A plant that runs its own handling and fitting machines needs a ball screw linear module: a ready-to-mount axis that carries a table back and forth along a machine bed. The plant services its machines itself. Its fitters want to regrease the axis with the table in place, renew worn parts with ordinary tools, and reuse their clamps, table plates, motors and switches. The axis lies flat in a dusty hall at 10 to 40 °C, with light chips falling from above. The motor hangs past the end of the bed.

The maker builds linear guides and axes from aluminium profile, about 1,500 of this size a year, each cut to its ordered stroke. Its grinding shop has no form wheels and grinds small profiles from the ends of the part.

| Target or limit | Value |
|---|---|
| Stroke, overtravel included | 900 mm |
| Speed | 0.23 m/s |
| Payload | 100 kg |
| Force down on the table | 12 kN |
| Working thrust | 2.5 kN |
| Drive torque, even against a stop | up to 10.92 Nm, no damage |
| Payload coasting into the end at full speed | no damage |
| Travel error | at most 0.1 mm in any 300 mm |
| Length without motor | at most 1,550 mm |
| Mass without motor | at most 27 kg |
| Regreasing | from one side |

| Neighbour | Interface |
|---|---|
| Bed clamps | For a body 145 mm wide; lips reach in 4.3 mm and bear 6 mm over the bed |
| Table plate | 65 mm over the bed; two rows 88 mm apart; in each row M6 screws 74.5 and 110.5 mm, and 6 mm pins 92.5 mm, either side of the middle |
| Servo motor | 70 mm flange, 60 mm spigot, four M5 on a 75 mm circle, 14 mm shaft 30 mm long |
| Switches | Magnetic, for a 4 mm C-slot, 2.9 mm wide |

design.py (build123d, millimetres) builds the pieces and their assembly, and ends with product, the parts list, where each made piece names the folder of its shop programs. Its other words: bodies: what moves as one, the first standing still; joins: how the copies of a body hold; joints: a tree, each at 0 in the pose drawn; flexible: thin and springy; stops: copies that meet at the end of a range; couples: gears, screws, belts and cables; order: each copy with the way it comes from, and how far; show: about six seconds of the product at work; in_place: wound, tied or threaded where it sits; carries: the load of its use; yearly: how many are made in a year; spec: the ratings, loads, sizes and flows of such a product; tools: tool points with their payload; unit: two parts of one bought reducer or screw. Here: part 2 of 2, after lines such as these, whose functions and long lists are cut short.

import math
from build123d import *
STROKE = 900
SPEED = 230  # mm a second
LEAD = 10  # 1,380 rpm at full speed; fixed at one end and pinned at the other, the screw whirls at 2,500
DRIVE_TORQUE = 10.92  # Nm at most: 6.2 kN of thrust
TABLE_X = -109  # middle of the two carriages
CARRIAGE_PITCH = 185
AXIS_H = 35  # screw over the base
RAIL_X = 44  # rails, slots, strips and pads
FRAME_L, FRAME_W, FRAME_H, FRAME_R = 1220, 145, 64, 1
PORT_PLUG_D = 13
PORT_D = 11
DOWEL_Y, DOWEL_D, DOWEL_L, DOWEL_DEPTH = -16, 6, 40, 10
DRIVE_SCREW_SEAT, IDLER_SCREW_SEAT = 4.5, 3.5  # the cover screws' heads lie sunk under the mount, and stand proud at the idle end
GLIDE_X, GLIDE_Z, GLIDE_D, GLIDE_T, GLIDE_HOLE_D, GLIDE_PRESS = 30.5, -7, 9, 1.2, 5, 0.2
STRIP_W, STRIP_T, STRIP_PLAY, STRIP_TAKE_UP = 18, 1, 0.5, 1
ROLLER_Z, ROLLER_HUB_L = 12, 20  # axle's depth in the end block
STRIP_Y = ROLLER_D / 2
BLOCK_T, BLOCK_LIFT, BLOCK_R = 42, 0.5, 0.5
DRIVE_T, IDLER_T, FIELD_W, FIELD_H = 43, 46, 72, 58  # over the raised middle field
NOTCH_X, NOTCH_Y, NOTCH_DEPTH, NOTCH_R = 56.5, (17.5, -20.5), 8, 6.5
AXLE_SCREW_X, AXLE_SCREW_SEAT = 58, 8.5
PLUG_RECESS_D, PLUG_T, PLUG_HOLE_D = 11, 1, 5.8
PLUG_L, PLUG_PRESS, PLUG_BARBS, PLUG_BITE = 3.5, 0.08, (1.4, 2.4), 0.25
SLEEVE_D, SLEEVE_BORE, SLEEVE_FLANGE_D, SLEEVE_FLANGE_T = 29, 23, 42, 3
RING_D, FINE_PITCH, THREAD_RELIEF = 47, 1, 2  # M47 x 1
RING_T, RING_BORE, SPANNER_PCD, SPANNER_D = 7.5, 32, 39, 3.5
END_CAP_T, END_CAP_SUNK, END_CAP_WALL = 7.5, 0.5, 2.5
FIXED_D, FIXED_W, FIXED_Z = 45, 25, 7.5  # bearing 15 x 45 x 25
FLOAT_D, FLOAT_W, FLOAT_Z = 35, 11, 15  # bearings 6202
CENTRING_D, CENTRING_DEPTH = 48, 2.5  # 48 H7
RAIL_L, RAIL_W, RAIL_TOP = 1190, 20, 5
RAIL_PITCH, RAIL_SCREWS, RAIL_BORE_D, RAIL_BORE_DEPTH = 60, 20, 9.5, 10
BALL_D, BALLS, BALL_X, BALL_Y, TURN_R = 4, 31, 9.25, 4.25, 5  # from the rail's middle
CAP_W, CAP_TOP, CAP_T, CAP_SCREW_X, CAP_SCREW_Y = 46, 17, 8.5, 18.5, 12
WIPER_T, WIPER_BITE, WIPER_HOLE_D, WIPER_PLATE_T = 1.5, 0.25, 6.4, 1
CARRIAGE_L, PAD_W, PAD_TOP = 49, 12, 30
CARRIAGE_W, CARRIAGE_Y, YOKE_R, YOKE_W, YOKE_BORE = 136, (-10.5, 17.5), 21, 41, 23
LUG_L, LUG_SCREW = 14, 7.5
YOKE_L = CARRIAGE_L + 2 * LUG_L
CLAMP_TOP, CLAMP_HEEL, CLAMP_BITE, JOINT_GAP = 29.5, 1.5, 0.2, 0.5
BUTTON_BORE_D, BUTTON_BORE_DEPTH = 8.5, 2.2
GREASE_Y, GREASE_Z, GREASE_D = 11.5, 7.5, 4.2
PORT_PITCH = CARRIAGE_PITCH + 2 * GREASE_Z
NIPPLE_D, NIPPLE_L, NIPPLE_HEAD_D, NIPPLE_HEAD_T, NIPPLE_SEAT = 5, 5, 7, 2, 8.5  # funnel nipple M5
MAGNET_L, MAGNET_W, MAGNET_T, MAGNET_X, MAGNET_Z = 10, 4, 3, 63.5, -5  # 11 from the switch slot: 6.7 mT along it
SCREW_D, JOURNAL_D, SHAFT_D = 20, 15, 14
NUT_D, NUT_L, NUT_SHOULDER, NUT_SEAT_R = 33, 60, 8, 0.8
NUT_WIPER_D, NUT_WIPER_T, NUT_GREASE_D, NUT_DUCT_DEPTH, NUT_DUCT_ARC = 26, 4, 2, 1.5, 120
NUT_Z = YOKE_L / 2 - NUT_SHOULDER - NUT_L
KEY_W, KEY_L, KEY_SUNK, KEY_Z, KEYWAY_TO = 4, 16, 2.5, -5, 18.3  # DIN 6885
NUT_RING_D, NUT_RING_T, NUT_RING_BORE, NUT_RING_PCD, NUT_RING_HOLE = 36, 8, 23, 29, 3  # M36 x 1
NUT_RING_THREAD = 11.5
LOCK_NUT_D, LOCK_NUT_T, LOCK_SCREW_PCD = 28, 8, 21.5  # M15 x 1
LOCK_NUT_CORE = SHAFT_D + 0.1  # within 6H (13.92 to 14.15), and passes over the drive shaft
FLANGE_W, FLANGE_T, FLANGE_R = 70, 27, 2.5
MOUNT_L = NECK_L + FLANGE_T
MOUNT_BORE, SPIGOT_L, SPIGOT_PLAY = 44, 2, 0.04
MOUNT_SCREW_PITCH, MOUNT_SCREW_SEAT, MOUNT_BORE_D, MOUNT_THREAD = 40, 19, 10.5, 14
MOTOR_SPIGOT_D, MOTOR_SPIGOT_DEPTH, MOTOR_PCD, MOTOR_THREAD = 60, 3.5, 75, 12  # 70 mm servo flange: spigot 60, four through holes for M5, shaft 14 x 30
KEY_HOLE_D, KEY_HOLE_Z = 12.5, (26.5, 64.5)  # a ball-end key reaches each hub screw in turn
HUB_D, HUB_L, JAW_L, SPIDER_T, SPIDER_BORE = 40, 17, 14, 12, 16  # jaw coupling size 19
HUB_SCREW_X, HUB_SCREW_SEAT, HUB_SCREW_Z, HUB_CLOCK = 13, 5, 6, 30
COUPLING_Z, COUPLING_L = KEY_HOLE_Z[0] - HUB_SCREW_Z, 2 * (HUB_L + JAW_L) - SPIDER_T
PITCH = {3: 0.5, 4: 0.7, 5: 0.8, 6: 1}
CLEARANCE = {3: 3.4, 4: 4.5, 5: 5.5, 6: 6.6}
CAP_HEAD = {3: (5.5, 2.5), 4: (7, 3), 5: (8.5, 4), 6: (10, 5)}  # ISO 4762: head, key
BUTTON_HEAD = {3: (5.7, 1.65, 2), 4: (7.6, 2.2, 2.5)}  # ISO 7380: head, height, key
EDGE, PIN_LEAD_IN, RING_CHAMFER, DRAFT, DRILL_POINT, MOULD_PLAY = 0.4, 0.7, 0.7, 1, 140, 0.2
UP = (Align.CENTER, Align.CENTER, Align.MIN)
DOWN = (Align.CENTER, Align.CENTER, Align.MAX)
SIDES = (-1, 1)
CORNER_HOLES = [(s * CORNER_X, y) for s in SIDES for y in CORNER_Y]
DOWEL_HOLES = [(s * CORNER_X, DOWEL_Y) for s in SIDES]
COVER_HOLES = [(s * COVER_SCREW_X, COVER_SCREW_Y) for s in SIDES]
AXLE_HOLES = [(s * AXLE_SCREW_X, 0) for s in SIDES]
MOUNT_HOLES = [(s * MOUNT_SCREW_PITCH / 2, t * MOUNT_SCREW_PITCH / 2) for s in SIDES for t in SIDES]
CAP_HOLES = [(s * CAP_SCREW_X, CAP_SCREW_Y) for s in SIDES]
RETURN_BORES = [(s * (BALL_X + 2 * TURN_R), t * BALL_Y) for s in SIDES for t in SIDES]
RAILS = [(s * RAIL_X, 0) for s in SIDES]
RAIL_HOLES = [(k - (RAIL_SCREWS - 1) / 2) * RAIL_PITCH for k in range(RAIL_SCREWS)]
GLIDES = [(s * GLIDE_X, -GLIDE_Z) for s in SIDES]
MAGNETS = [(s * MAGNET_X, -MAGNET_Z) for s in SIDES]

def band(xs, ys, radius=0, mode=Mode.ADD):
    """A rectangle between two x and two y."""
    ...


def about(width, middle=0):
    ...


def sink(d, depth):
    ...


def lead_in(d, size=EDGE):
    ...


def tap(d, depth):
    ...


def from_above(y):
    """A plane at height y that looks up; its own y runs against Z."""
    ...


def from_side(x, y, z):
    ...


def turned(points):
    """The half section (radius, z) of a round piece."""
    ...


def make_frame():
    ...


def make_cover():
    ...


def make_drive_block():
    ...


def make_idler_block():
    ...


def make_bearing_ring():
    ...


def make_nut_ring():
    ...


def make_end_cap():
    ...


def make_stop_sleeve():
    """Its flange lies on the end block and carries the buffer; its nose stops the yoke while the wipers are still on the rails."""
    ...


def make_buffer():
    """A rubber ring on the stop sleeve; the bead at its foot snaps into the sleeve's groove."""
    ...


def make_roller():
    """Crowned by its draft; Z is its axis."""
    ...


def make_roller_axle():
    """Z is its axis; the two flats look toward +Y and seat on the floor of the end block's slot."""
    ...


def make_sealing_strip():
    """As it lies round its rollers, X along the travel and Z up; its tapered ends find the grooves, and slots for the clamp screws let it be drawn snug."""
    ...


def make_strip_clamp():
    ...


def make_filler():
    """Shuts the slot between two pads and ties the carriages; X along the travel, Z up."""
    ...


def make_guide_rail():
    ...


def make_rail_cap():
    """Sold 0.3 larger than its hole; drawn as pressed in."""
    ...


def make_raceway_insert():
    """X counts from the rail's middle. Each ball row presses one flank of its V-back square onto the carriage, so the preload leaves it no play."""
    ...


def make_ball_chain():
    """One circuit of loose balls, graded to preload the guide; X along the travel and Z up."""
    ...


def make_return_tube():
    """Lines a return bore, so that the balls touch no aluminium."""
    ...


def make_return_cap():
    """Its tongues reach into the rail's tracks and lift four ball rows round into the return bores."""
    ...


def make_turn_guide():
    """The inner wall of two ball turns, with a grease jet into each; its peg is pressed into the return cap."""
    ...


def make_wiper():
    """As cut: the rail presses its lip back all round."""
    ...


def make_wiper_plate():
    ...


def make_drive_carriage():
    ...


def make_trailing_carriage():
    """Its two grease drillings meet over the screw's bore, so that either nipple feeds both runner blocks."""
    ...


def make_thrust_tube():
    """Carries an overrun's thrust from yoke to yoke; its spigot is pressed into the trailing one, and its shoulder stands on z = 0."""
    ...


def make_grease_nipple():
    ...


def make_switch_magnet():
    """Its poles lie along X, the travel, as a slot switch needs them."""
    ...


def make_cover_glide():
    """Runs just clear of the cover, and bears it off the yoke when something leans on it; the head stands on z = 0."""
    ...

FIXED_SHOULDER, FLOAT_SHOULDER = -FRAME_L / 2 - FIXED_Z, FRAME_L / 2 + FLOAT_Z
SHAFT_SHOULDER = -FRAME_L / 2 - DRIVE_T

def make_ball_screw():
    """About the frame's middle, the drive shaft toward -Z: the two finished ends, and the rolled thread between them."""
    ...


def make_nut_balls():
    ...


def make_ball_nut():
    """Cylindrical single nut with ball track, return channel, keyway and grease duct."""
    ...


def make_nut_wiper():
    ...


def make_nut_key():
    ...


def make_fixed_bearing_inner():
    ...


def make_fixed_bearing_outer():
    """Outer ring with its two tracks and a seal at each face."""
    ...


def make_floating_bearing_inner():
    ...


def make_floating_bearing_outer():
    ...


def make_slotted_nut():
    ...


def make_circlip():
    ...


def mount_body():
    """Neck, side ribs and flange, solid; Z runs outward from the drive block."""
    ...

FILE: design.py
def make_motor_mount():
    blank = mount_body()
    with BuildPart() as mount:
        add(blank)
        Cylinder((CENTRING_D - SPIGOT_PLAY) / 2, SPIGOT_L, align=DOWN)
        chamfer(mount.edges().group_by(Axis.Z)[0] + mount.edges().group_by(Axis.Z)[-1], EDGE)
        with Locations(Plane.XY.offset(MOUNT_L)):
            CounterBoreHole(MOUNT_BORE / 2, MOTOR_SPIGOT_D / 2, MOTOR_SPIGOT_DEPTH)
            lead_in(MOTOR_SPIGOT_D)
            with Locations(MOUNT_HOLES):
                CounterBoreHole(CLEARANCE[6] / 2, MOUNT_BORE_D / 2, MOUNT_SCREW_SEAT)
            with PolarLocations(MOTOR_PCD / 2, 4, 45):
                tap(5, MOTOR_THREAD)
        with Locations(from_above(FLANGE_W / 2)), Locations([(0, -z) for z in KEY_HOLE_Z]):
            sink(KEY_HOLE_D, FLANGE_W / 2)
    return mount.part


def sectors(count, first, bore):
    """Jaws or spider arms, 30 degrees each."""
    reach = HUB_D * math.tan(math.radians(15))
    with BuildSketch() as arms:
        with PolarLocations(0, count, first):
            Polygon((HUB_D / 8, -reach / 8), (HUB_D, -reach), (HUB_D, reach), (HUB_D / 8, reach / 8), align=None)
        Circle(HUB_D / 2, mode=Mode.INTERSECT)
        Circle(bore / 2, mode=Mode.SUBTRACT)
    return arms.sketch


def make_coupling_hub():
    jaws = sectors(3, 60, SPIDER_BORE + 6)
    with BuildPart() as hub:
        Cylinder(HUB_D / 2, HUB_L, align=UP)
        extrude(jaws, HUB_L + JAW_L)
        Hole(SHAFT_D / 2)
        with BuildSketch():  # clamping slit
            band((0, HUB_D), about(1.5))
        extrude(amount=HUB_L, mode=Mode.SUBTRACT)
        with Locations(from_above(HUB_D / 2) * Pos(HUB_SCREW_X, -HUB_SCREW_Z)):
            sink(CAP_HEAD[5][0] + 0.5, HUB_D / 2 - HUB_SCREW_SEAT)
            sink(CLEARANCE[5], HUB_D / 2)
            sink(5, HUB_D)
    return hub.part


def make_coupling_spider():
    arms = sectors(6, 30, SPIDER_BORE)
    with BuildPart() as spider:
        extrude(arms, SPIDER_T)
        Cylinder(SPIDER_BORE / 2 + 2.5, SPIDER_T, align=UP)
        Hole(SPIDER_BORE / 2)
    return spider.part


# Plugs: the head stands on z = 0


def barbed_plug(head_d, edge, hole_d):
    """As moulded: the hole presses back the two barb rings on its hollow shank."""
    head, shank, barb = head_d / 2, (hole_d + PLUG_PRESS) / 2, hole_d / 2 + PLUG_BITE
    barbs = [point for z in PLUG_BARBS for point in [(shank, -z), (barb, -z), (barb, -z - 0.3)]]
    section = turned([(0, PLUG_T), (head - edge, PLUG_T), (head, PLUG_T - edge), (head, 0), (shank, 0), *barbs,
                      (shank - 0.3, -PLUG_L), (shank - 1, -PLUG_L), (shank - 1.1, 0), (0, 0)])
    with BuildPart() as plug:
        revolve(section, Axis.Z)
    return plug.part


def make_port_plug():
    return barbed_plug(PORT_PLUG_D, 0.6, PORT_D)


def make_axle_plug():
    return barbed_plug(PLUG_RECESS_D - 0.5, 0.3, PLUG_HOLE_D)


# Standard fasteners


def make_cap_screw(d, length):
    head, key = CAP_HEAD[d]
    with BuildPart() as screw:
        Cylinder(head / 2, d, align=UP)
        Cylinder(d / 2, length, align=DOWN)
        chamfer(screw.edges().group_by(Axis.Z)[0] + screw.edges().group_by(Axis.Z)[-1], d / 10)
        with BuildSketch(Plane.XY.offset(d)):
            RegularPolygon(key / 2, 6, major_radius=False)
        extrude(amount=-0.55 * d, mode=Mode.SUBTRACT)
    return screw.part


def make_button_screw(d, length):
    head, height, key = BUTTON_HEAD[d]
    with BuildPart() as screw:
        with BuildSketch(Plane.XZ):
            with BuildLine():
                side = Polyline((0.65 * key, height), (0, height), (0, -length), (0.4 * d, -length), (d / 2, d / 10 - length), (d / 2, 0), (head / 2, 0), (head / 2, 0.15 * height))
                RadiusArc(side @ 0, side @ 1, 0.6 * head)
            make_face()
        revolve(axis=Axis.Z)
        with BuildSketch(Plane.XY.offset(height)):
            RegularPolygon(key / 2, 6, major_radius=False)
        extrude(amount=-0.6 * height, mode=Mode.SUBTRACT)
    return screw.part


def make_set_screw(d, length):
    with BuildPart() as screw:
        Cylinder(d / 2, length, align=DOWN)
        chamfer(screw.edges().sort_by(Axis.Z)[0], d / 8)
        with BuildSketch():
            RegularPolygon(d / 4, 6, major_radius=False)
        extrude(amount=-d / 2, mode=Mode.SUBTRACT)
    return screw.part


def make_dowel():
    with BuildPart() as dowel:
        Cylinder(DOWEL_D / 2, DOWEL_L, align=UP)
        chamfer(dowel.edges().filter_by(GeomType.CIRCLE), DOWEL_D / 10)
    return dowel.part


# Places in the product


def station(x, way=1):
    """On the screw's axis at x, with Y up and Z along way * x."""
    return Plane((x, 0, AXIS_H), x_dir=(0, way, 0), z_dir=(way, 0, 0)).location


def upright(x, y, z):
    """From a station to a piece that has Z up and X along the travel."""
    return Plane((x, y, z), x_dir=(0, 0, 1), z_dir=(0, 1, 0)).location


def copies(name, first, last):
    return [f"{name}-{k}" for k in range(first, last + 1)]


def put(names, way, travel):
    return {"put": names, "from": list(way), "travel": travel}


if __name__ == "__main__":
    middle, flip = station(0), Rot(0, 180, 0)
    drive_end, idler_end = ends = [station(s * FRAME_L / 2, s) for s in SIDES]
    driven, trailing = carriages = [station(TABLE_X + s * CARRIAGE_PITCH / 2, s) for s in SIDES]
    runners = [carriage * Pos(x, 0, 0) for carriage in carriages for x, _ in RAILS]
    runner_faces = [carriage * turn * Pos(x, 0, CARRIAGE_L / 2) for carriage in carriages for turn in (Pos(), flip) for x, _ in RAILS]
    axles = [end * Plane((x, 0, ROLLER_Z), x_dir=(0, x, 0), z_dir=(x, 0, 0)).location for end in ends for x, _ in RAILS]
    mount = drive_end * Pos(0, 0, DRIVE_T)
    coupling = mount * Pos(0, 0, COUPLING_Z) * Rot(0, 0, HUB_CLOCK)
    hubs = [coupling, coupling * Pos(0, 0, COUPLING_L) * flip]
    lock_nut = drive_end * Pos(0, 0, FIXED_Z + FIXED_W)
    floating = [idler_end * Pos(0, 0, FLOAT_Z + k * FLOAT_W) for k in range(2)]

    rail, rail_cap, strip, clamp, filler = make_guide_rail(), make_rail_cap(), make_sealing_strip(), make_strip_clamp(), make_filler()
    insert, tube, chain, return_cap, guide = make_raceway_insert(), make_return_tube(), make_ball_chain(), make_return_cap(), make_turn_guide()
    wiper, wiper_plate, nut_wiper, nipple, magnet = make_wiper(), make_wiper_plate(), make_nut_wiper(), make_grease_nipple(), make_switch_magnet()
    roller, axle, buffer, dowel, hub = make_roller(), make_roller_axle(), make_buffer(), make_dowel(), make_coupling_hub()
    sleeve, glide = make_stop_sleeve(), make_cover_glide()
    port_plug, axle_plug, inner, outer = make_port_plug(), make_axle_plug(), make_floating_bearing_inner(), make_floating_bearing_outer()
    m3x25, m4x50, m5x16, m6x50, m6x70 = (make_cap_screw(*size) for size in [(3, 25), (4, 50), (5, 16), (6, 50), (6, 70)])
    m3x16, m4x8, m3x4, m3x5 = make_button_screw(3, 16), make_button_screw(4, 8), make_set_screw(3, 4), make_set_screw(3, 5)

    assembly = Compound(children=[
        middle * make_frame(),  # Frame-1
        middle * make_cover(),  # Cover-1
        *[middle * Pos(x, 0, 0) * rail for x, _ in RAILS],  # Guide rail
        *[middle * upright(x, RAIL_TOP - RAIL_BORE_DEPTH, z) * m5x16 for x, _ in RAILS for z in RAIL_HOLES],  # Rail screw
        *[middle * upright(x, RAIL_TOP, z) * rail_cap for x, _ in RAILS for z in RAIL_HOLES],  # Rail cap
        *[middle * from_side(x, GREASE_Y, z).location * port_plug for x in about(FRAME_W) for z in about(PORT_PITCH)],  # Port plug
        drive_end * make_drive_block(),  # Drive block-1
        idler_end * make_idler_block(),  # Idler block-1
        *[end * Pos(x, y, -DOWEL_DEPTH) * dowel for end in ends for x, y in DOWEL_HOLES],  # Dowel
        *[end * Pos(x, y, BLOCK_T - NOTCH_DEPTH) * m6x50 for end in ends for x, y in CORNER_HOLES],  # Block screw
        *[end * Pos(x, y, z) * m4x50 for end, z in zip(ends, (DRIVE_T - DRIVE_SCREW_SEAT, IDLER_T - IDLER_SCREW_SEAT)) for x, y in COVER_HOLES],  # Cover screw
        *[end * flip * sleeve for end in ends],  # Stop sleeve
        *[end * flip * Pos(0, 0, SLEEVE_FLANGE_T) * buffer for end in ends],  # Buffer
        *[place * roller for place in axles],  # Roller
        *[place * axle for place in axles],  # Roller axle
        *[end * Pos(x, y, BLOCK_T - AXLE_SCREW_SEAT) * m3x25 for end in ends for x, y in AXLE_HOLES],  # Axle screw
        *[end * Pos(x, y, BLOCK_T - PLUG_T) * axle_plug for end in ends for x, y in AXLE_HOLES],  # Axle plug
        *[Pos(0, y, AXIS_H) * strip for y, _ in RAILS],  # Sealing strip
        driven * make_drive_carriage(),  # Drive carriage-1
        trailing * make_trailing_carriage(),  # Trailing carriage-1
        trailing * flip * Pos(0, 0, YOKE_L / 2) * make_thrust_tube(),  # Thrust tube-1
        *[runner * turn * insert for runner in runners for turn in (Pos(), flip)],  # Raceway insert
        *[runner * Pos(x, y, 0) * tube for runner in runners for x, y in RETURN_BORES],  # Return tube
        *[runner * upright(s * (BALL_X + TURN_R), t * BALL_Y, 0) * chain for runner in runners for s in SIDES for t in SIDES],  # Ball chain
        *[face * Pos(s * (BALL_X + TURN_R), 0, 0) * Rot(0, 0, -90) * guide for face in runner_faces for s in SIDES],  # Turn guide
        *[face * return_cap for face in runner_faces],  # Return cap
        *[face * Pos(0, 0, CAP_T) * wiper for face in runner_faces],  # Wiper
        *[face * Pos(0, 0, CAP_T + WIPER_T) * wiper_plate for face in runner_faces],  # Wiper plate
        *[face * Pos(x, y, CAP_T + WIPER_T + WIPER_PLATE_T) * m3x16 for face in runner_faces for x, y in CAP_HOLES],  # Wiper screw
        *[carriage * from_side(x, GREASE_Y, GREASE_Z).location * nipple for carriage in carriages for x in about(CARRIAGE_W)],  # Grease nipple
        *[runner * upright(0, PAD_TOP - 0.5, GREASE_Z) * m3x4 for runner in runners],  # Grease screw
        *[driven * upright(x, CARRIAGE_Y[1] - MAGNET_T, MAGNET_Z) * magnet for x, _ in MAGNETS],  # Switch magnet
        *[carriage * upright(x, CARRIAGE_Y[1], GLIDE_Z) * glide for carriage in carriages for x, _ in GLIDES],  # Cover glide
        *[runner * Pos(0, STRIP_Y, CARRIAGE_L / 2) * Rot(0, -90, 0) * clamp for runner in runners],  # Strip clamp
        *[station(TABLE_X) * upright(x, STRIP_Y, 0) * filler for x, _ in RAILS],  # Filler
        *[runner * upright(0, CLAMP_TOP - BUTTON_BORE_DEPTH, CARRIAGE_L / 2 + LUG_SCREW) * m4x8 for runner in runners],  # Clamp screw
        *[runner * upright(0, CLAMP_TOP - BUTTON_BORE_DEPTH, -CARRIAGE_L / 2 - LUG_SCREW) * m4x8 for runner in runners],  # Filler screw
        middle * make_ball_screw(),  # Ball screw-1
        driven * Pos(0, 0, NUT_Z) * make_ball_nut(),  # Ball nut-1
        driven * Pos(0, 0, NUT_Z) * make_nut_balls(),  # Nut balls-1
        *[driven * Pos(0, 0, NUT_Z + NUT_L / 2) * turn * Pos(0, 0, NUT_L / 2 - NUT_WIPER_T) * nut_wiper for turn in (Pos(), flip)],  # Nut wiper
        driven * from_side(NUT_D / 2 - KEY_SUNK, 0, KEY_Z).location * make_nut_key(),  # Nut key-1
        driven * Pos(0, 0, NUT_Z) * flip * make_nut_ring(),  # Nut ring-1
        drive_end * Pos(0, 0, FIXED_Z) * make_fixed_bearing_inner(),  # Fixed bearing inner-1
        drive_end * Pos(0, 0, FIXED_Z) * make_fixed_bearing_outer(),  # Fixed bearing outer-1
        lock_nut * make_bearing_ring(),  # Bearing ring-1
        lock_nut * make_slotted_nut(),  # Slotted nut-1
        *[lock_nut * Pos(x, 0, LOCK_NUT_T) * m3x5 for x in about(LOCK_SCREW_PCD)],  # Lock screw
        *[place * inner for place in floating],  # Floating bearing inner
        *[place * outer for place in floating],  # Floating bearing outer
        idler_end * Pos(0, 0, FLOAT_Z + 2 * FLOAT_W) * make_circlip(),  # Circlip-1
        idler_end * Pos(0, 0, IDLER_T - END_CAP_SUNK - END_CAP_T) * make_end_cap(),  # End cap-1
        mount * make_motor_mount(),  # Motor mount-1
        *[mount * Pos(x, y, MOUNT_L - MOUNT_SCREW_SEAT) * m6x70 for x, y in MOUNT_HOLES],  # Mount screw
        *[place * hub for place in hubs],  # Coupling hub
        coupling * Pos(0, 0, (COUPLING_L - SPIDER_T) / 2) * make_coupling_spider(),  # Coupling spider-1
        *[place * upright(HUB_SCREW_X, HUB_SCREW_SEAT, HUB_SCREW_Z) * m5x16 for place in hubs],  # Hub screw
    ])


# Order of assembly

ABOVE, DRIVE_SIDE, IDLER_SIDE = (0, 0, 1), (-1, 0, 0), (1, 0, 0)
CARRIAGES = ["Drive carriage-1", "Trailing carriage-1"]
CARRIAGE_KIT = {"Raceway insert": 4, "Return tube": 8, "Ball chain": 8, "Turn guide": 8, "Return cap": 4, "Wiper": 4, "Wiper plate": 4, "Wiper screw": 8,
                "Grease nipple": 2, "Grease screw": 2, "Cover glide": 2}


def kit(k, *pieces):
    """The copies of these pieces that belong to carriage k: 0 is the driven one."""
    return [name for piece in pieces for name in copies(piece, k * CARRIAGE_KIT[piece] + 1, (k + 1) * CARRIAGE_KIT[piece])]


def cap_steps(n, way):
    """Shuts end n of a carriage's two runner blocks."""
    steps = []
    for cap in 2 * n + 1, 2 * n + 2:
        steps += [{"group": f"cap {cap}", "steps": [{"put": [f"Return cap-{cap}"]}, put(copies("Turn guide", 2 * cap - 1, 2 * cap), [-v for v in way], 15)]},
                  put([f"@cap {cap}"], way, 25)]
    return steps + [*[put(copies(piece, 2 * n + 1, 2 * n + 2), way, 25) for piece in ("Wiper", "Wiper plate")], put(copies("Wiper screw", 4 * n + 1, 4 * n + 4), way, 30)]


def carriage_steps(k):
    """Builds the two runner blocks into carriage k; the gauged width between its tracks gives the balls' grade."""
    out, inward = (SIDES[k], 0, 0), (-SIDES[k], 0, 0)
    return [{"put": [CARRIAGES[k]]}, put(kit(k, "Raceway insert"), out, 70), put(kit(k, "Return tube"), out, 70),
            *cap_steps(2 * k, out), *cap_steps(2 * k + 1, inward),
            # Tracks and tubes are filled while it stands on its first caps, and the second bring the last balls, laid in grease; one step here
            {"put": kit(k, "Ball chain"), "in_place": "poured"},
            *[put([name], (0, s * SIDES[k], 0), 15) for name, s in zip(kit(k, "Grease nipple"), SIDES)],
            put(kit(k, "Grease screw"), ABOVE, 10), put(kit(k, "Cover glide"), ABOVE, 20)]


def rail_steps(piece, first, last, travel):
    """Fits rail screws or caps with the trailing carriage on the rails; it is pushed along to bare the holes under it."""
    numbers = range(first, last + 1)
    covered = [n for n in numbers if abs(RAIL_HOLES[(n - 1) % RAIL_SCREWS] - TABLE_X - CARRIAGE_PITCH / 2) < YOKE_L / 2 + RAIL_BORE_D]
    return [put([f"{piece}-{n}" for n in numbers if n not in covered], ABOVE, travel),
            {**put([f"{piece}-{n}" for n in covered], ABOVE, travel), "aside": {name: [2 * RAIL_PITCH, 0, 0] for name in [CARRIAGES[1], "Thrust tube-1", *kit(1, *CARRIAGE_KIT)]}}]


def block_steps(name, k):
    """Fits rollers and end stop to end block k, and hangs the block on its dowels: 0 is the drive end."""
    out, inward = (SIDES[k], 0, 0), (-SIDES[k], 0, 0)
    steps = [{"put": [name]}, put([f"Stop sleeve-{k + 1}"], inward, 20), put([f"Buffer-{k + 1}"], inward, 30)]
    for n, s in enumerate(SIDES, 2 * k + 1):
        steps += [{"group": f"roller {n}", "steps": [{"put": [f"Roller axle-{n}"]}, put([f"Roller-{n}"], (0, s, 0), 40)]},
                  put([f"@roller {n}"], inward, 50), put([f"Axle screw-{n}"], out, 45), put([f"Axle plug-{n}"], out, 15)]
    return [{"group": f"end {k + 1}", "steps": steps}, put(copies("Dowel", 2 * k + 1, 2 * k + 2), out, 100), put([f"@end {k + 1}"], out, 140)]


TRAVEL = [-STROKE / 2 - TABLE_X, STROKE / 2 - TABLE_X]
ROLLER_RATIO = math.degrees(1 / (STRIP_Y + STRIP_T / 2))
BALL_SCREW = f"ball screw {SCREW_D} x {LEAD} R, rolled, grade 7, with finished ends and cylindrical single nut {NUT_D} x {NUT_L}"
FIXED_BEARING = "two-row angular contact thrust ball bearing 15 x 45 x 25 (ZKLN1545-2RS)"
COUPLING = "backlash-free jaw coupling size 19 compact, 17 Nm, clamping hubs 14 / 14"
CLEAR_ANODISED, BLACK_ANODISED = "#e6e8e6 anodised", "black anodised"

product = {
    "name": "Ball screw linear module 145, stroke 900",
    "yearly": 1500,
    "pieces": {
        "Frame": {"folder": "frame", "material": "aluminium 6063-T6", "finish": CLEAR_ANODISED},
        "Cover": {"folder": "cover", "material": "aluminium 6063-T6", "finish": CLEAR_ANODISED},
        "Drive block": {"folder": "drive_block", "material": "aluminium 6061-T6", "finish": BLACK_ANODISED,
                        "threads": [{"male": False, "d": RING_D, "pitch": FINE_PITCH, "from": [0, 0, DRIVE_T - CENTRING_DEPTH], "to": [0, 0, FIXED_Z + FIXED_W - 1]}]},
        "Idler block": {"folder": "idler_block", "material": "aluminium 6061-T6", "finish": BLACK_ANODISED,
                        "threads": [{"male": False, "d": RING_D, "pitch": FINE_PITCH, "from": [0, 0, IDLER_T], "to": [0, 0, IDLER_T - END_CAP_SUNK - END_CAP_T]}]},

        "Drive carriage": {"folder": "drive_carriage", "material": "aluminium 6061-T6", "finish": "aluminium",
                           "threads": [{"male": False, "d": NUT_RING_D, "pitch": FINE_PITCH, "from": [0, 0, -YOKE_L / 2], "to": [0, 0, NUT_RING_THREAD - YOKE_L / 2]}]},
        "Trailing carriage": {"folder": "trailing_carriage", "material": "aluminium 6061-T6", "finish": "aluminium"},
        "Thrust tube": {"folder": "thrust_tube", "material": "aluminium 6061-T6", "finish": "aluminium"},
        "Raceway insert": {"folder": "raceway_insert", "material": "bearing steel 100Cr6", "finish": "steel"},
        "Return cap": {"folder": "return_cap", "material": "acetal (POM)", "finish": "black plastic"},
        "Return tube": {"folder": "return_tube", "material": "acetal (POM)", "finish": "white plastic"},
        "Turn guide": {"folder": "turn_guide", "material": "acetal (POM)", "finish": "white plastic"},
        "Wiper": {"folder": "wiper", "material": "rubber NBR", "finish": "black rubber"},
        "Wiper plate": {"folder": "wiper_plate", "material": "stainless steel 304", "finish": "stainless steel"},
        "Strip clamp": {"folder": "strip_clamp", "material": "aluminium 6063-T6", "finish": "aluminium"},
        "Filler": {"folder": "filler", "material": "aluminium 6063-T6", "finish": CLEAR_ANODISED},
        "Roller": {"folder": "roller", "material": "acetal (POM)", "finish": "white plastic"},
        "Roller axle": {"folder": "roller_axle", "material": "free-cutting steel 11SMnPb30", "finish": "blackened steel"},
        "Stop sleeve": {"folder": "stop_sleeve", "material": "free-cutting steel 11SMnPb30", "finish": "blackened steel"},
        "Cover glide": {"folder": "cover_glide", "material": "acetal (POM)", "finish": "white plastic"},
        "Buffer": {"folder": "buffer", "material": "rubber NBR", "finish": "black rubber"},
        "Port plug": {"folder": "port_plug", "material": "TPU", "finish": "black plastic"},
        "Axle plug": {"folder": "axle_plug", "material": "TPU", "finish": "black plastic"},
        "Nut ring": {"folder": "nut_ring", "material": "free-cutting steel 11SMnPb30", "finish": "blackened steel",
                     "threads": [{"male": True, "d": NUT_RING_D, "pitch": FINE_PITCH, "from": [0, 0, 0], "to": [0, 0, NUT_RING_T]}]},
        "Bearing ring": {"folder": "bearing_ring", "material": "free-cutting steel 11SMnPb30", "finish": "blackened steel",
                         "threads": [{"male": True, "d": RING_D, "pitch": FINE_PITCH, "from": [0, 0, 0], "to": [0, 0, RING_T]}]},
        "End cap": {"folder": "end_cap", "material": "free-cutting steel 11SMnPb30", "finish": "blackened steel",
                    "threads": [{"male": True, "d": RING_D, "pitch": FINE_PITCH, "from": [0, 0, 0], "to": [0, 0, END_CAP_T]}]},
        "Motor mount": {"folder": "motor_mount", "material": "aluminium A356", "finish": "#b8b09e bare cast metal"},
        "Guide rail": {"bought": "ball guide rail size 20, 1190 long, hardened and ground, ends chamfered", "material": "steel", "finish": "steel"},
        "Ball chain": {"bought": f"{BALLS} loose bearing balls {BALL_D} mm, ISO 3290 grade G10, in gauges 2 microns apart", "material": "bearing steel 100Cr6", "finish": "chrome", "grams": 8},
        "Rail cap": {"bought": "rail hole cap C5", "material": "acetal (POM)", "finish": "black plastic"},
        "Ball screw": {"bought": BALL_SCREW, "material": "steel", "finish": "steel",
                       "threads": [{"male": True, "d": JOURNAL_D, "pitch": FINE_PITCH, "from": [0, 0, FIXED_SHOULDER - FIXED_W + 2], "to": [0, 0, SHAFT_SHOULDER]}]},
        "Ball nut": {"bought": BALL_SCREW, "material": "steel", "finish": "steel"},
        "Nut balls": {"bought": BALL_SCREW, "material": "bearing steel 100Cr6", "finish": "chrome"},
        "Nut wiper": {"bought": BALL_SCREW, "material": "PA6", "finish": "white plastic"},
        "Nut key": {"bought": "parallel key DIN 6885 A 4 x 4 x 16", "material": "steel C45", "finish": "steel"},
        "Fixed bearing inner": {"bought": FIXED_BEARING, "material": "bearing steel 100Cr6", "finish": "steel", "grams": 80},
        "Fixed bearing outer": {"bought": FIXED_BEARING, "material": "bearing steel 100Cr6", "finish": "steel", "grams": 130},
        "Floating bearing inner": {"bought": "BEARING 6202"},
        "Floating bearing outer": {"bought": "BEARING 6202"},
        "Slotted nut": {"bought": f"precision slotted lock nut M15 x 1-6H, core bore {LOCK_NUT_CORE}", "material": "steel", "finish": "blackened steel",
                        "threads": [{"male": False, "d": JOURNAL_D, "pitch": FINE_PITCH, "from": [0, 0, 0], "to": [0, 0, LOCK_NUT_T]},
                                    *[{"male": False, "d": 3, "pitch": PITCH[3], "from": [x, 0, LOCK_NUT_T], "to": [x, 0, LOCK_NUT_T - 5]} for x in about(LOCK_SCREW_PCD)]]},
        "Circlip": {"bought": "circlip DIN 471 15 x 1", "material": "spring steel", "finish": "blackened steel", "flexible": True},
        "Coupling hub": {"bought": COUPLING, "material": "aluminium", "finish": "aluminium",
                         "threads": [{"male": False, "d": 5, "pitch": PITCH[5], "from": [HUB_SCREW_X, -1, HUB_SCREW_Z], "to": [HUB_SCREW_X, -15, HUB_SCREW_Z]}]},
        "Coupling spider": {"bought": COUPLING, "material": "TPU", "finish": "red plastic"},
        "Sealing strip": {"bought": "polyurethane flat belt 18 x 1 with steel cords, cut to length", "material": "TPU", "finish": "black rubber", "flexible": True},
        "Grease nipple": {"bought": "funnel grease nipple M5, slotted, with ball check", "material": "steel", "finish": "zinc steel",
                          "threads": [{"male": True, "d": NIPPLE_D, "pitch": PITCH[NIPPLE_D], "from": [0, 0, -NIPPLE_HEAD_T], "to": [0, 0, -NIPPLE_HEAD_T - NIPPLE_L]}]},
        "Switch magnet": {"bought": f"block magnet N42 {MAGNET_L} x {MAGNET_W} x {MAGNET_T}, magnetised along its length", "material": "NdFeB", "finish": "chrome", "grams": 0.9},
        "Dowel": {"bought": "ISO2338 6x40"},
        "Rail screw": {"bought": "ISO4762 M5x16"},
        "Block screw": {"bought": "ISO4762 M6x50", "finish": "zinc steel"},
        "Cover screw": {"bought": "ISO4762 M4x50", "finish": "zinc steel"},
        "Mount screw": {"bought": "ISO4762 M6x70", "finish": "zinc steel"},
        "Axle screw": {"bought": "ISO4762 M3x25"},
        "Hub screw": {"bought": "ISO4762 M5x16"},
        "Wiper screw": {"bought": "ISO7380 M3x16"},
        "Clamp screw": {"bought": "ISO7380 M4x8", "finish": "zinc steel"},
        "Filler screw": {"bought": "ISO7380 M4x8", "finish": "zinc steel"},
        "Grease screw": {"bought": "ISO4026 M3x4"},
        "Lock screw": {"bought": "ISO4026 M3x5"},
    },
    "bodies": {
        "frame": ["Frame-1"],
        "carriage": [*CARRIAGES, *kit(0, *CARRIAGE_KIT), *kit(1, *CARRIAGE_KIT), "Ball nut-1", "Nut balls-1", "Nut key-1", "Nut ring-1", "Thrust tube-1",
                     *[name for piece, count in [("Switch magnet", 2), ("Strip clamp", 4), ("Clamp screw", 4), ("Filler", 2), ("Filler screw", 4), ("Nut wiper", 2)]
                       for name in copies(piece, 1, count)]],
        "screw": ["Ball screw-1", "Fixed bearing inner-1", "Slotted nut-1", "Circlip-1", "Coupling spider-1",
                  *[name for piece in ("Lock screw", "Floating bearing inner", "Coupling hub", "Hub screw") for name in copies(piece, 1, 2)]],
        **{f"roller {n}": [f"Roller-{n}"] for n in range(1, 5)},
    },
    "joins": [
        *[[f"Rail cap-{k + 1}", f"Guide rail-{k // RAIL_SCREWS + 1}", "press"] for k in range(2 * RAIL_SCREWS)],
        *[[name, "Frame-1", "press"] for name in copies("Dowel", 1, 4) + copies("Port plug", 1, 4)],
        *[[name, "Drive block-1", "press"] for name in copies("Axle plug", 1, 2)],
        *[[name, "Idler block-1", "press"] for name in copies("Axle plug", 3, 4)],
        ["Stop sleeve-1", "Drive block-1", "press"],
        ["Stop sleeve-2", "Idler block-1", "press"],
        ["Thrust tube-1", "Trailing carriage-1", "press"],
        *[[f"Buffer-{n}", f"Stop sleeve-{n}", "snap"] for n in (1, 2)],
        *[[f"Turn guide-{k + 1}", f"Return cap-{k // 2 + 1}", "press"] for k in range(2 * CARRIAGE_KIT["Turn guide"])],
        *[[name, carriage, "press"] for k, carriage in enumerate(CARRIAGES) for name in kit(k, "Cover glide")],
        # Epoxy behind each insert sets while a gauge rail presses it into its V-seat
        *[[name, carriage, "glue"] for k, carriage in enumerate(CARRIAGES) for name in kit(k, "Raceway insert")],
        *[[name, "Drive carriage-1", "glue"] for name in copies("Switch magnet", 1, 2)],
        *[[name, "Ball screw-1", "press"] for name in copies("Floating bearing inner", 1, 2)],  # the journal is ground to k5; drawn at 15
        ["Coupling hub-1", "Ball screw-1", "clamp"],
        # These are held by their threads; the glue is medium thread locker, which also seals the grease screws
        ["Nut ring-1", "Drive carriage-1", "glue"],
        ["Bearing ring-1", "Drive block-1", "glue"],
        ["End cap-1", "Idler block-1", "glue"],
        *[[f"Axle screw-{n}", f"Roller axle-{n}", "glue"] for n in range(1, 5)],
        *[[name, carriage, "glue"] for k, carriage in enumerate(CARRIAGES)
          for piece, each in [("Wiper screw", 8), ("Grease screw", 2), ("Clamp screw", 2), ("Filler screw", 2)] for name in copies(piece, k * each + 1, (k + 1) * each)],
    ],
    "joints": [
        {"name": "travel", "type": "slide", "on": "frame", "moves": "carriage", "at": [TABLE_X, 0, AXIS_H], "axis": [1, 0, 0], "range": TRAVEL},
        {"name": "screw", "type": "hinge", "on": "frame", "moves": "screw", "at": [FIXED_SHOULDER, 0, AXIS_H], "axis": [1, 0, 0]},
        *[{"name": f"roller {n}", "type": "hinge", "on": "frame", "moves": f"roller {n}", "at": [s * (FRAME_L / 2 + ROLLER_Z), s * t * RAIL_X, AXIS_H], "axis": [0, 1, 0]}
          for n, (s, t) in enumerate([(s, t) for s in SIDES for t in SIDES], 1)],
    ],
    # The range is the whole way from buffer to buffer; the buyer's switches keep clear of each, and an overrun ends on the stop sleeves.
    "stops": [{"joint": "travel", "at": TRAVEL[0], "between": ["Drive carriage-1", "Buffer-1"]},
              {"joint": "travel", "at": TRAVEL[1], "between": ["Trailing carriage-1", "Buffer-2"]}],
    "couples": [{"follows": "screw", "drive": "travel", "ratio": -360 / LEAD, "between": ["Ball screw-1", "Ball nut-1"], "unit": True},
                *[couple for near, far, strip in [(1, 4, "Sealing strip-2"), (2, 3, "Sealing strip-1")] for couple in (
                    {"follows": f"roller {near}", "drive": "travel", "ratio": ROLLER_RATIO, "between": [f"Roller-{near}", f"Strip clamp-{near}"], "belt": strip},
                    {"follows": f"roller {far}", "drive": f"roller {near}", "between": [f"Roller-{far}", f"Roller-{near}"], "belt": strip})]],
    # Sold as a bare axis: motor, brake, encoder, switches and their cables are the buyer's.
    "tools": [{"on": "Drive carriage-1", "at": [TABLE_X, 0, AXIS_H + PAD_TOP], "payload_kg": 100}],
    "order": [
        {"put": ["Frame-1"]},
        put(copies("Guide rail", 1, 2), IDLER_SIDE, FRAME_L),
        put(copies("Rail screw", 1, RAIL_SCREWS), ABOVE, 60),  # the reference rail is pressed against its seat's outer flank as they are tightened
        {"group": "trailing", "steps": [*carriage_steps(1), put(["Thrust tube-1"], DRIVE_SIDE, 20)]},
        put(["@trailing"], IDLER_SIDE, 780),
        *rail_steps("Rail screw", RAIL_SCREWS + 1, 2 * RAIL_SCREWS, 60),  # the carriage is run along, and sets the free rail as each screw is tightened
        *rail_steps("Rail cap", 1, 2 * RAIL_SCREWS, 35),
        {"group": "driven", "steps": [
            *carriage_steps(0),
            put(copies("Switch magnet", 1, 2), ABOVE, 20),
            {"group": "ball screw", "steps": [{"put": ["Ball screw-1", "Ball nut-1", "Nut balls-1", *copies("Nut wiper", 1, 2)]}, put(["Nut key-1"], (0, -1, 0), 10)]},
            put(["@ball screw"], IDLER_SIDE, 560),
            put(["Nut ring-1"], IDLER_SIDE, 850)]},
        put(["@driven"], DRIVE_SIDE, 1280),
        put(copies("Filler", 1, 2), ABOVE, 15),
        put(copies("Filler screw", 1, 4), ABOVE, 20),
        *block_steps("Drive block-1", 0),
        put(["Fixed bearing inner-1", "Fixed bearing outer-1"], DRIVE_SIDE, 85),
        put(["Slotted nut-1"], DRIVE_SIDE, 60),  # before the ring, so that its socket has the whole bore
        put(copies("Lock screw", 1, 2), DRIVE_SIDE, 60),
        put(["Bearing ring-1"], DRIVE_SIDE, 60),
        put(copies("Block screw", 1, 4), DRIVE_SIDE, 110),  # each block is tightened with the table run up to it, so that the screw centres it
        put(["Cover-1"], ABOVE, 20),
        put(copies("Cover screw", 1, 2), DRIVE_SIDE, 100),
        *block_steps("Idler block-1", 1),
        {"put": copies("Sealing strip", 1, 2), "in_place": "threaded"},
        *[put([f"Floating bearing inner-{n}", f"Floating bearing outer-{n}"], IDLER_SIDE, 45) for n in (1, 2)],
        put(["Circlip-1"], IDLER_SIDE, 20),
        put(copies("Block screw", 5, 8), IDLER_SIDE, 110),
        put(copies("Cover screw", 3, 4), IDLER_SIDE, 70),
        put(["End cap-1"], IDLER_SIDE, 15),
        put(copies("Strip clamp", 1, 4), ABOVE, 15),
        put(copies("Clamp screw", 1, 4), ABOVE, 20),
        {"group": "coupling", "steps": [
            {"put": ["Coupling hub-1"]}, put(["Coupling spider-1"], DRIVE_SIDE, 20), put(["Coupling hub-2"], DRIVE_SIDE, 20)]},
        put(["@coupling"], DRIVE_SIDE, 25),
        # The second hub screw stays slack until the buyer's motor is in.
        put(copies("Hub screw", 1, 2), (0, math.sin(math.radians(HUB_CLOCK)), math.cos(math.radians(HUB_CLOCK))), 40),
        put(["Motor mount-1"], DRIVE_SIDE, 85),
        put(copies("Mount screw", 1, 4), DRIVE_SIDE, 100),
        put(copies("Port plug", 1, 2), (0, -1, 0), 15),
        put(copies("Port plug", 3, 4), (0, 1, 0), 15),
    ],
    "show": [{"move": {"travel": to}, "seconds": math.ceil(2 * abs(to - start) / SPEED) / 2} for start, to in zip([0, *TRAVEL], [*TRAVEL, 0])],
    "carries": [{"on": CARRIAGES, "newtons": 12000}],  # a fifth of the guides' dynamic rating
    "spec": {"size": [FRAME_L + DRIVE_T + IDLER_T + MOUNT_L, FRAME_W + 2 * PLUG_T, FLANGE_W], "grams": 23989,
             "mates": [["Motor mount-1", f"PCD {MOTOR_PCD}"]], "loads": [{"joint": "screw", "newton_metres": DRIVE_TORQUE}]},
}
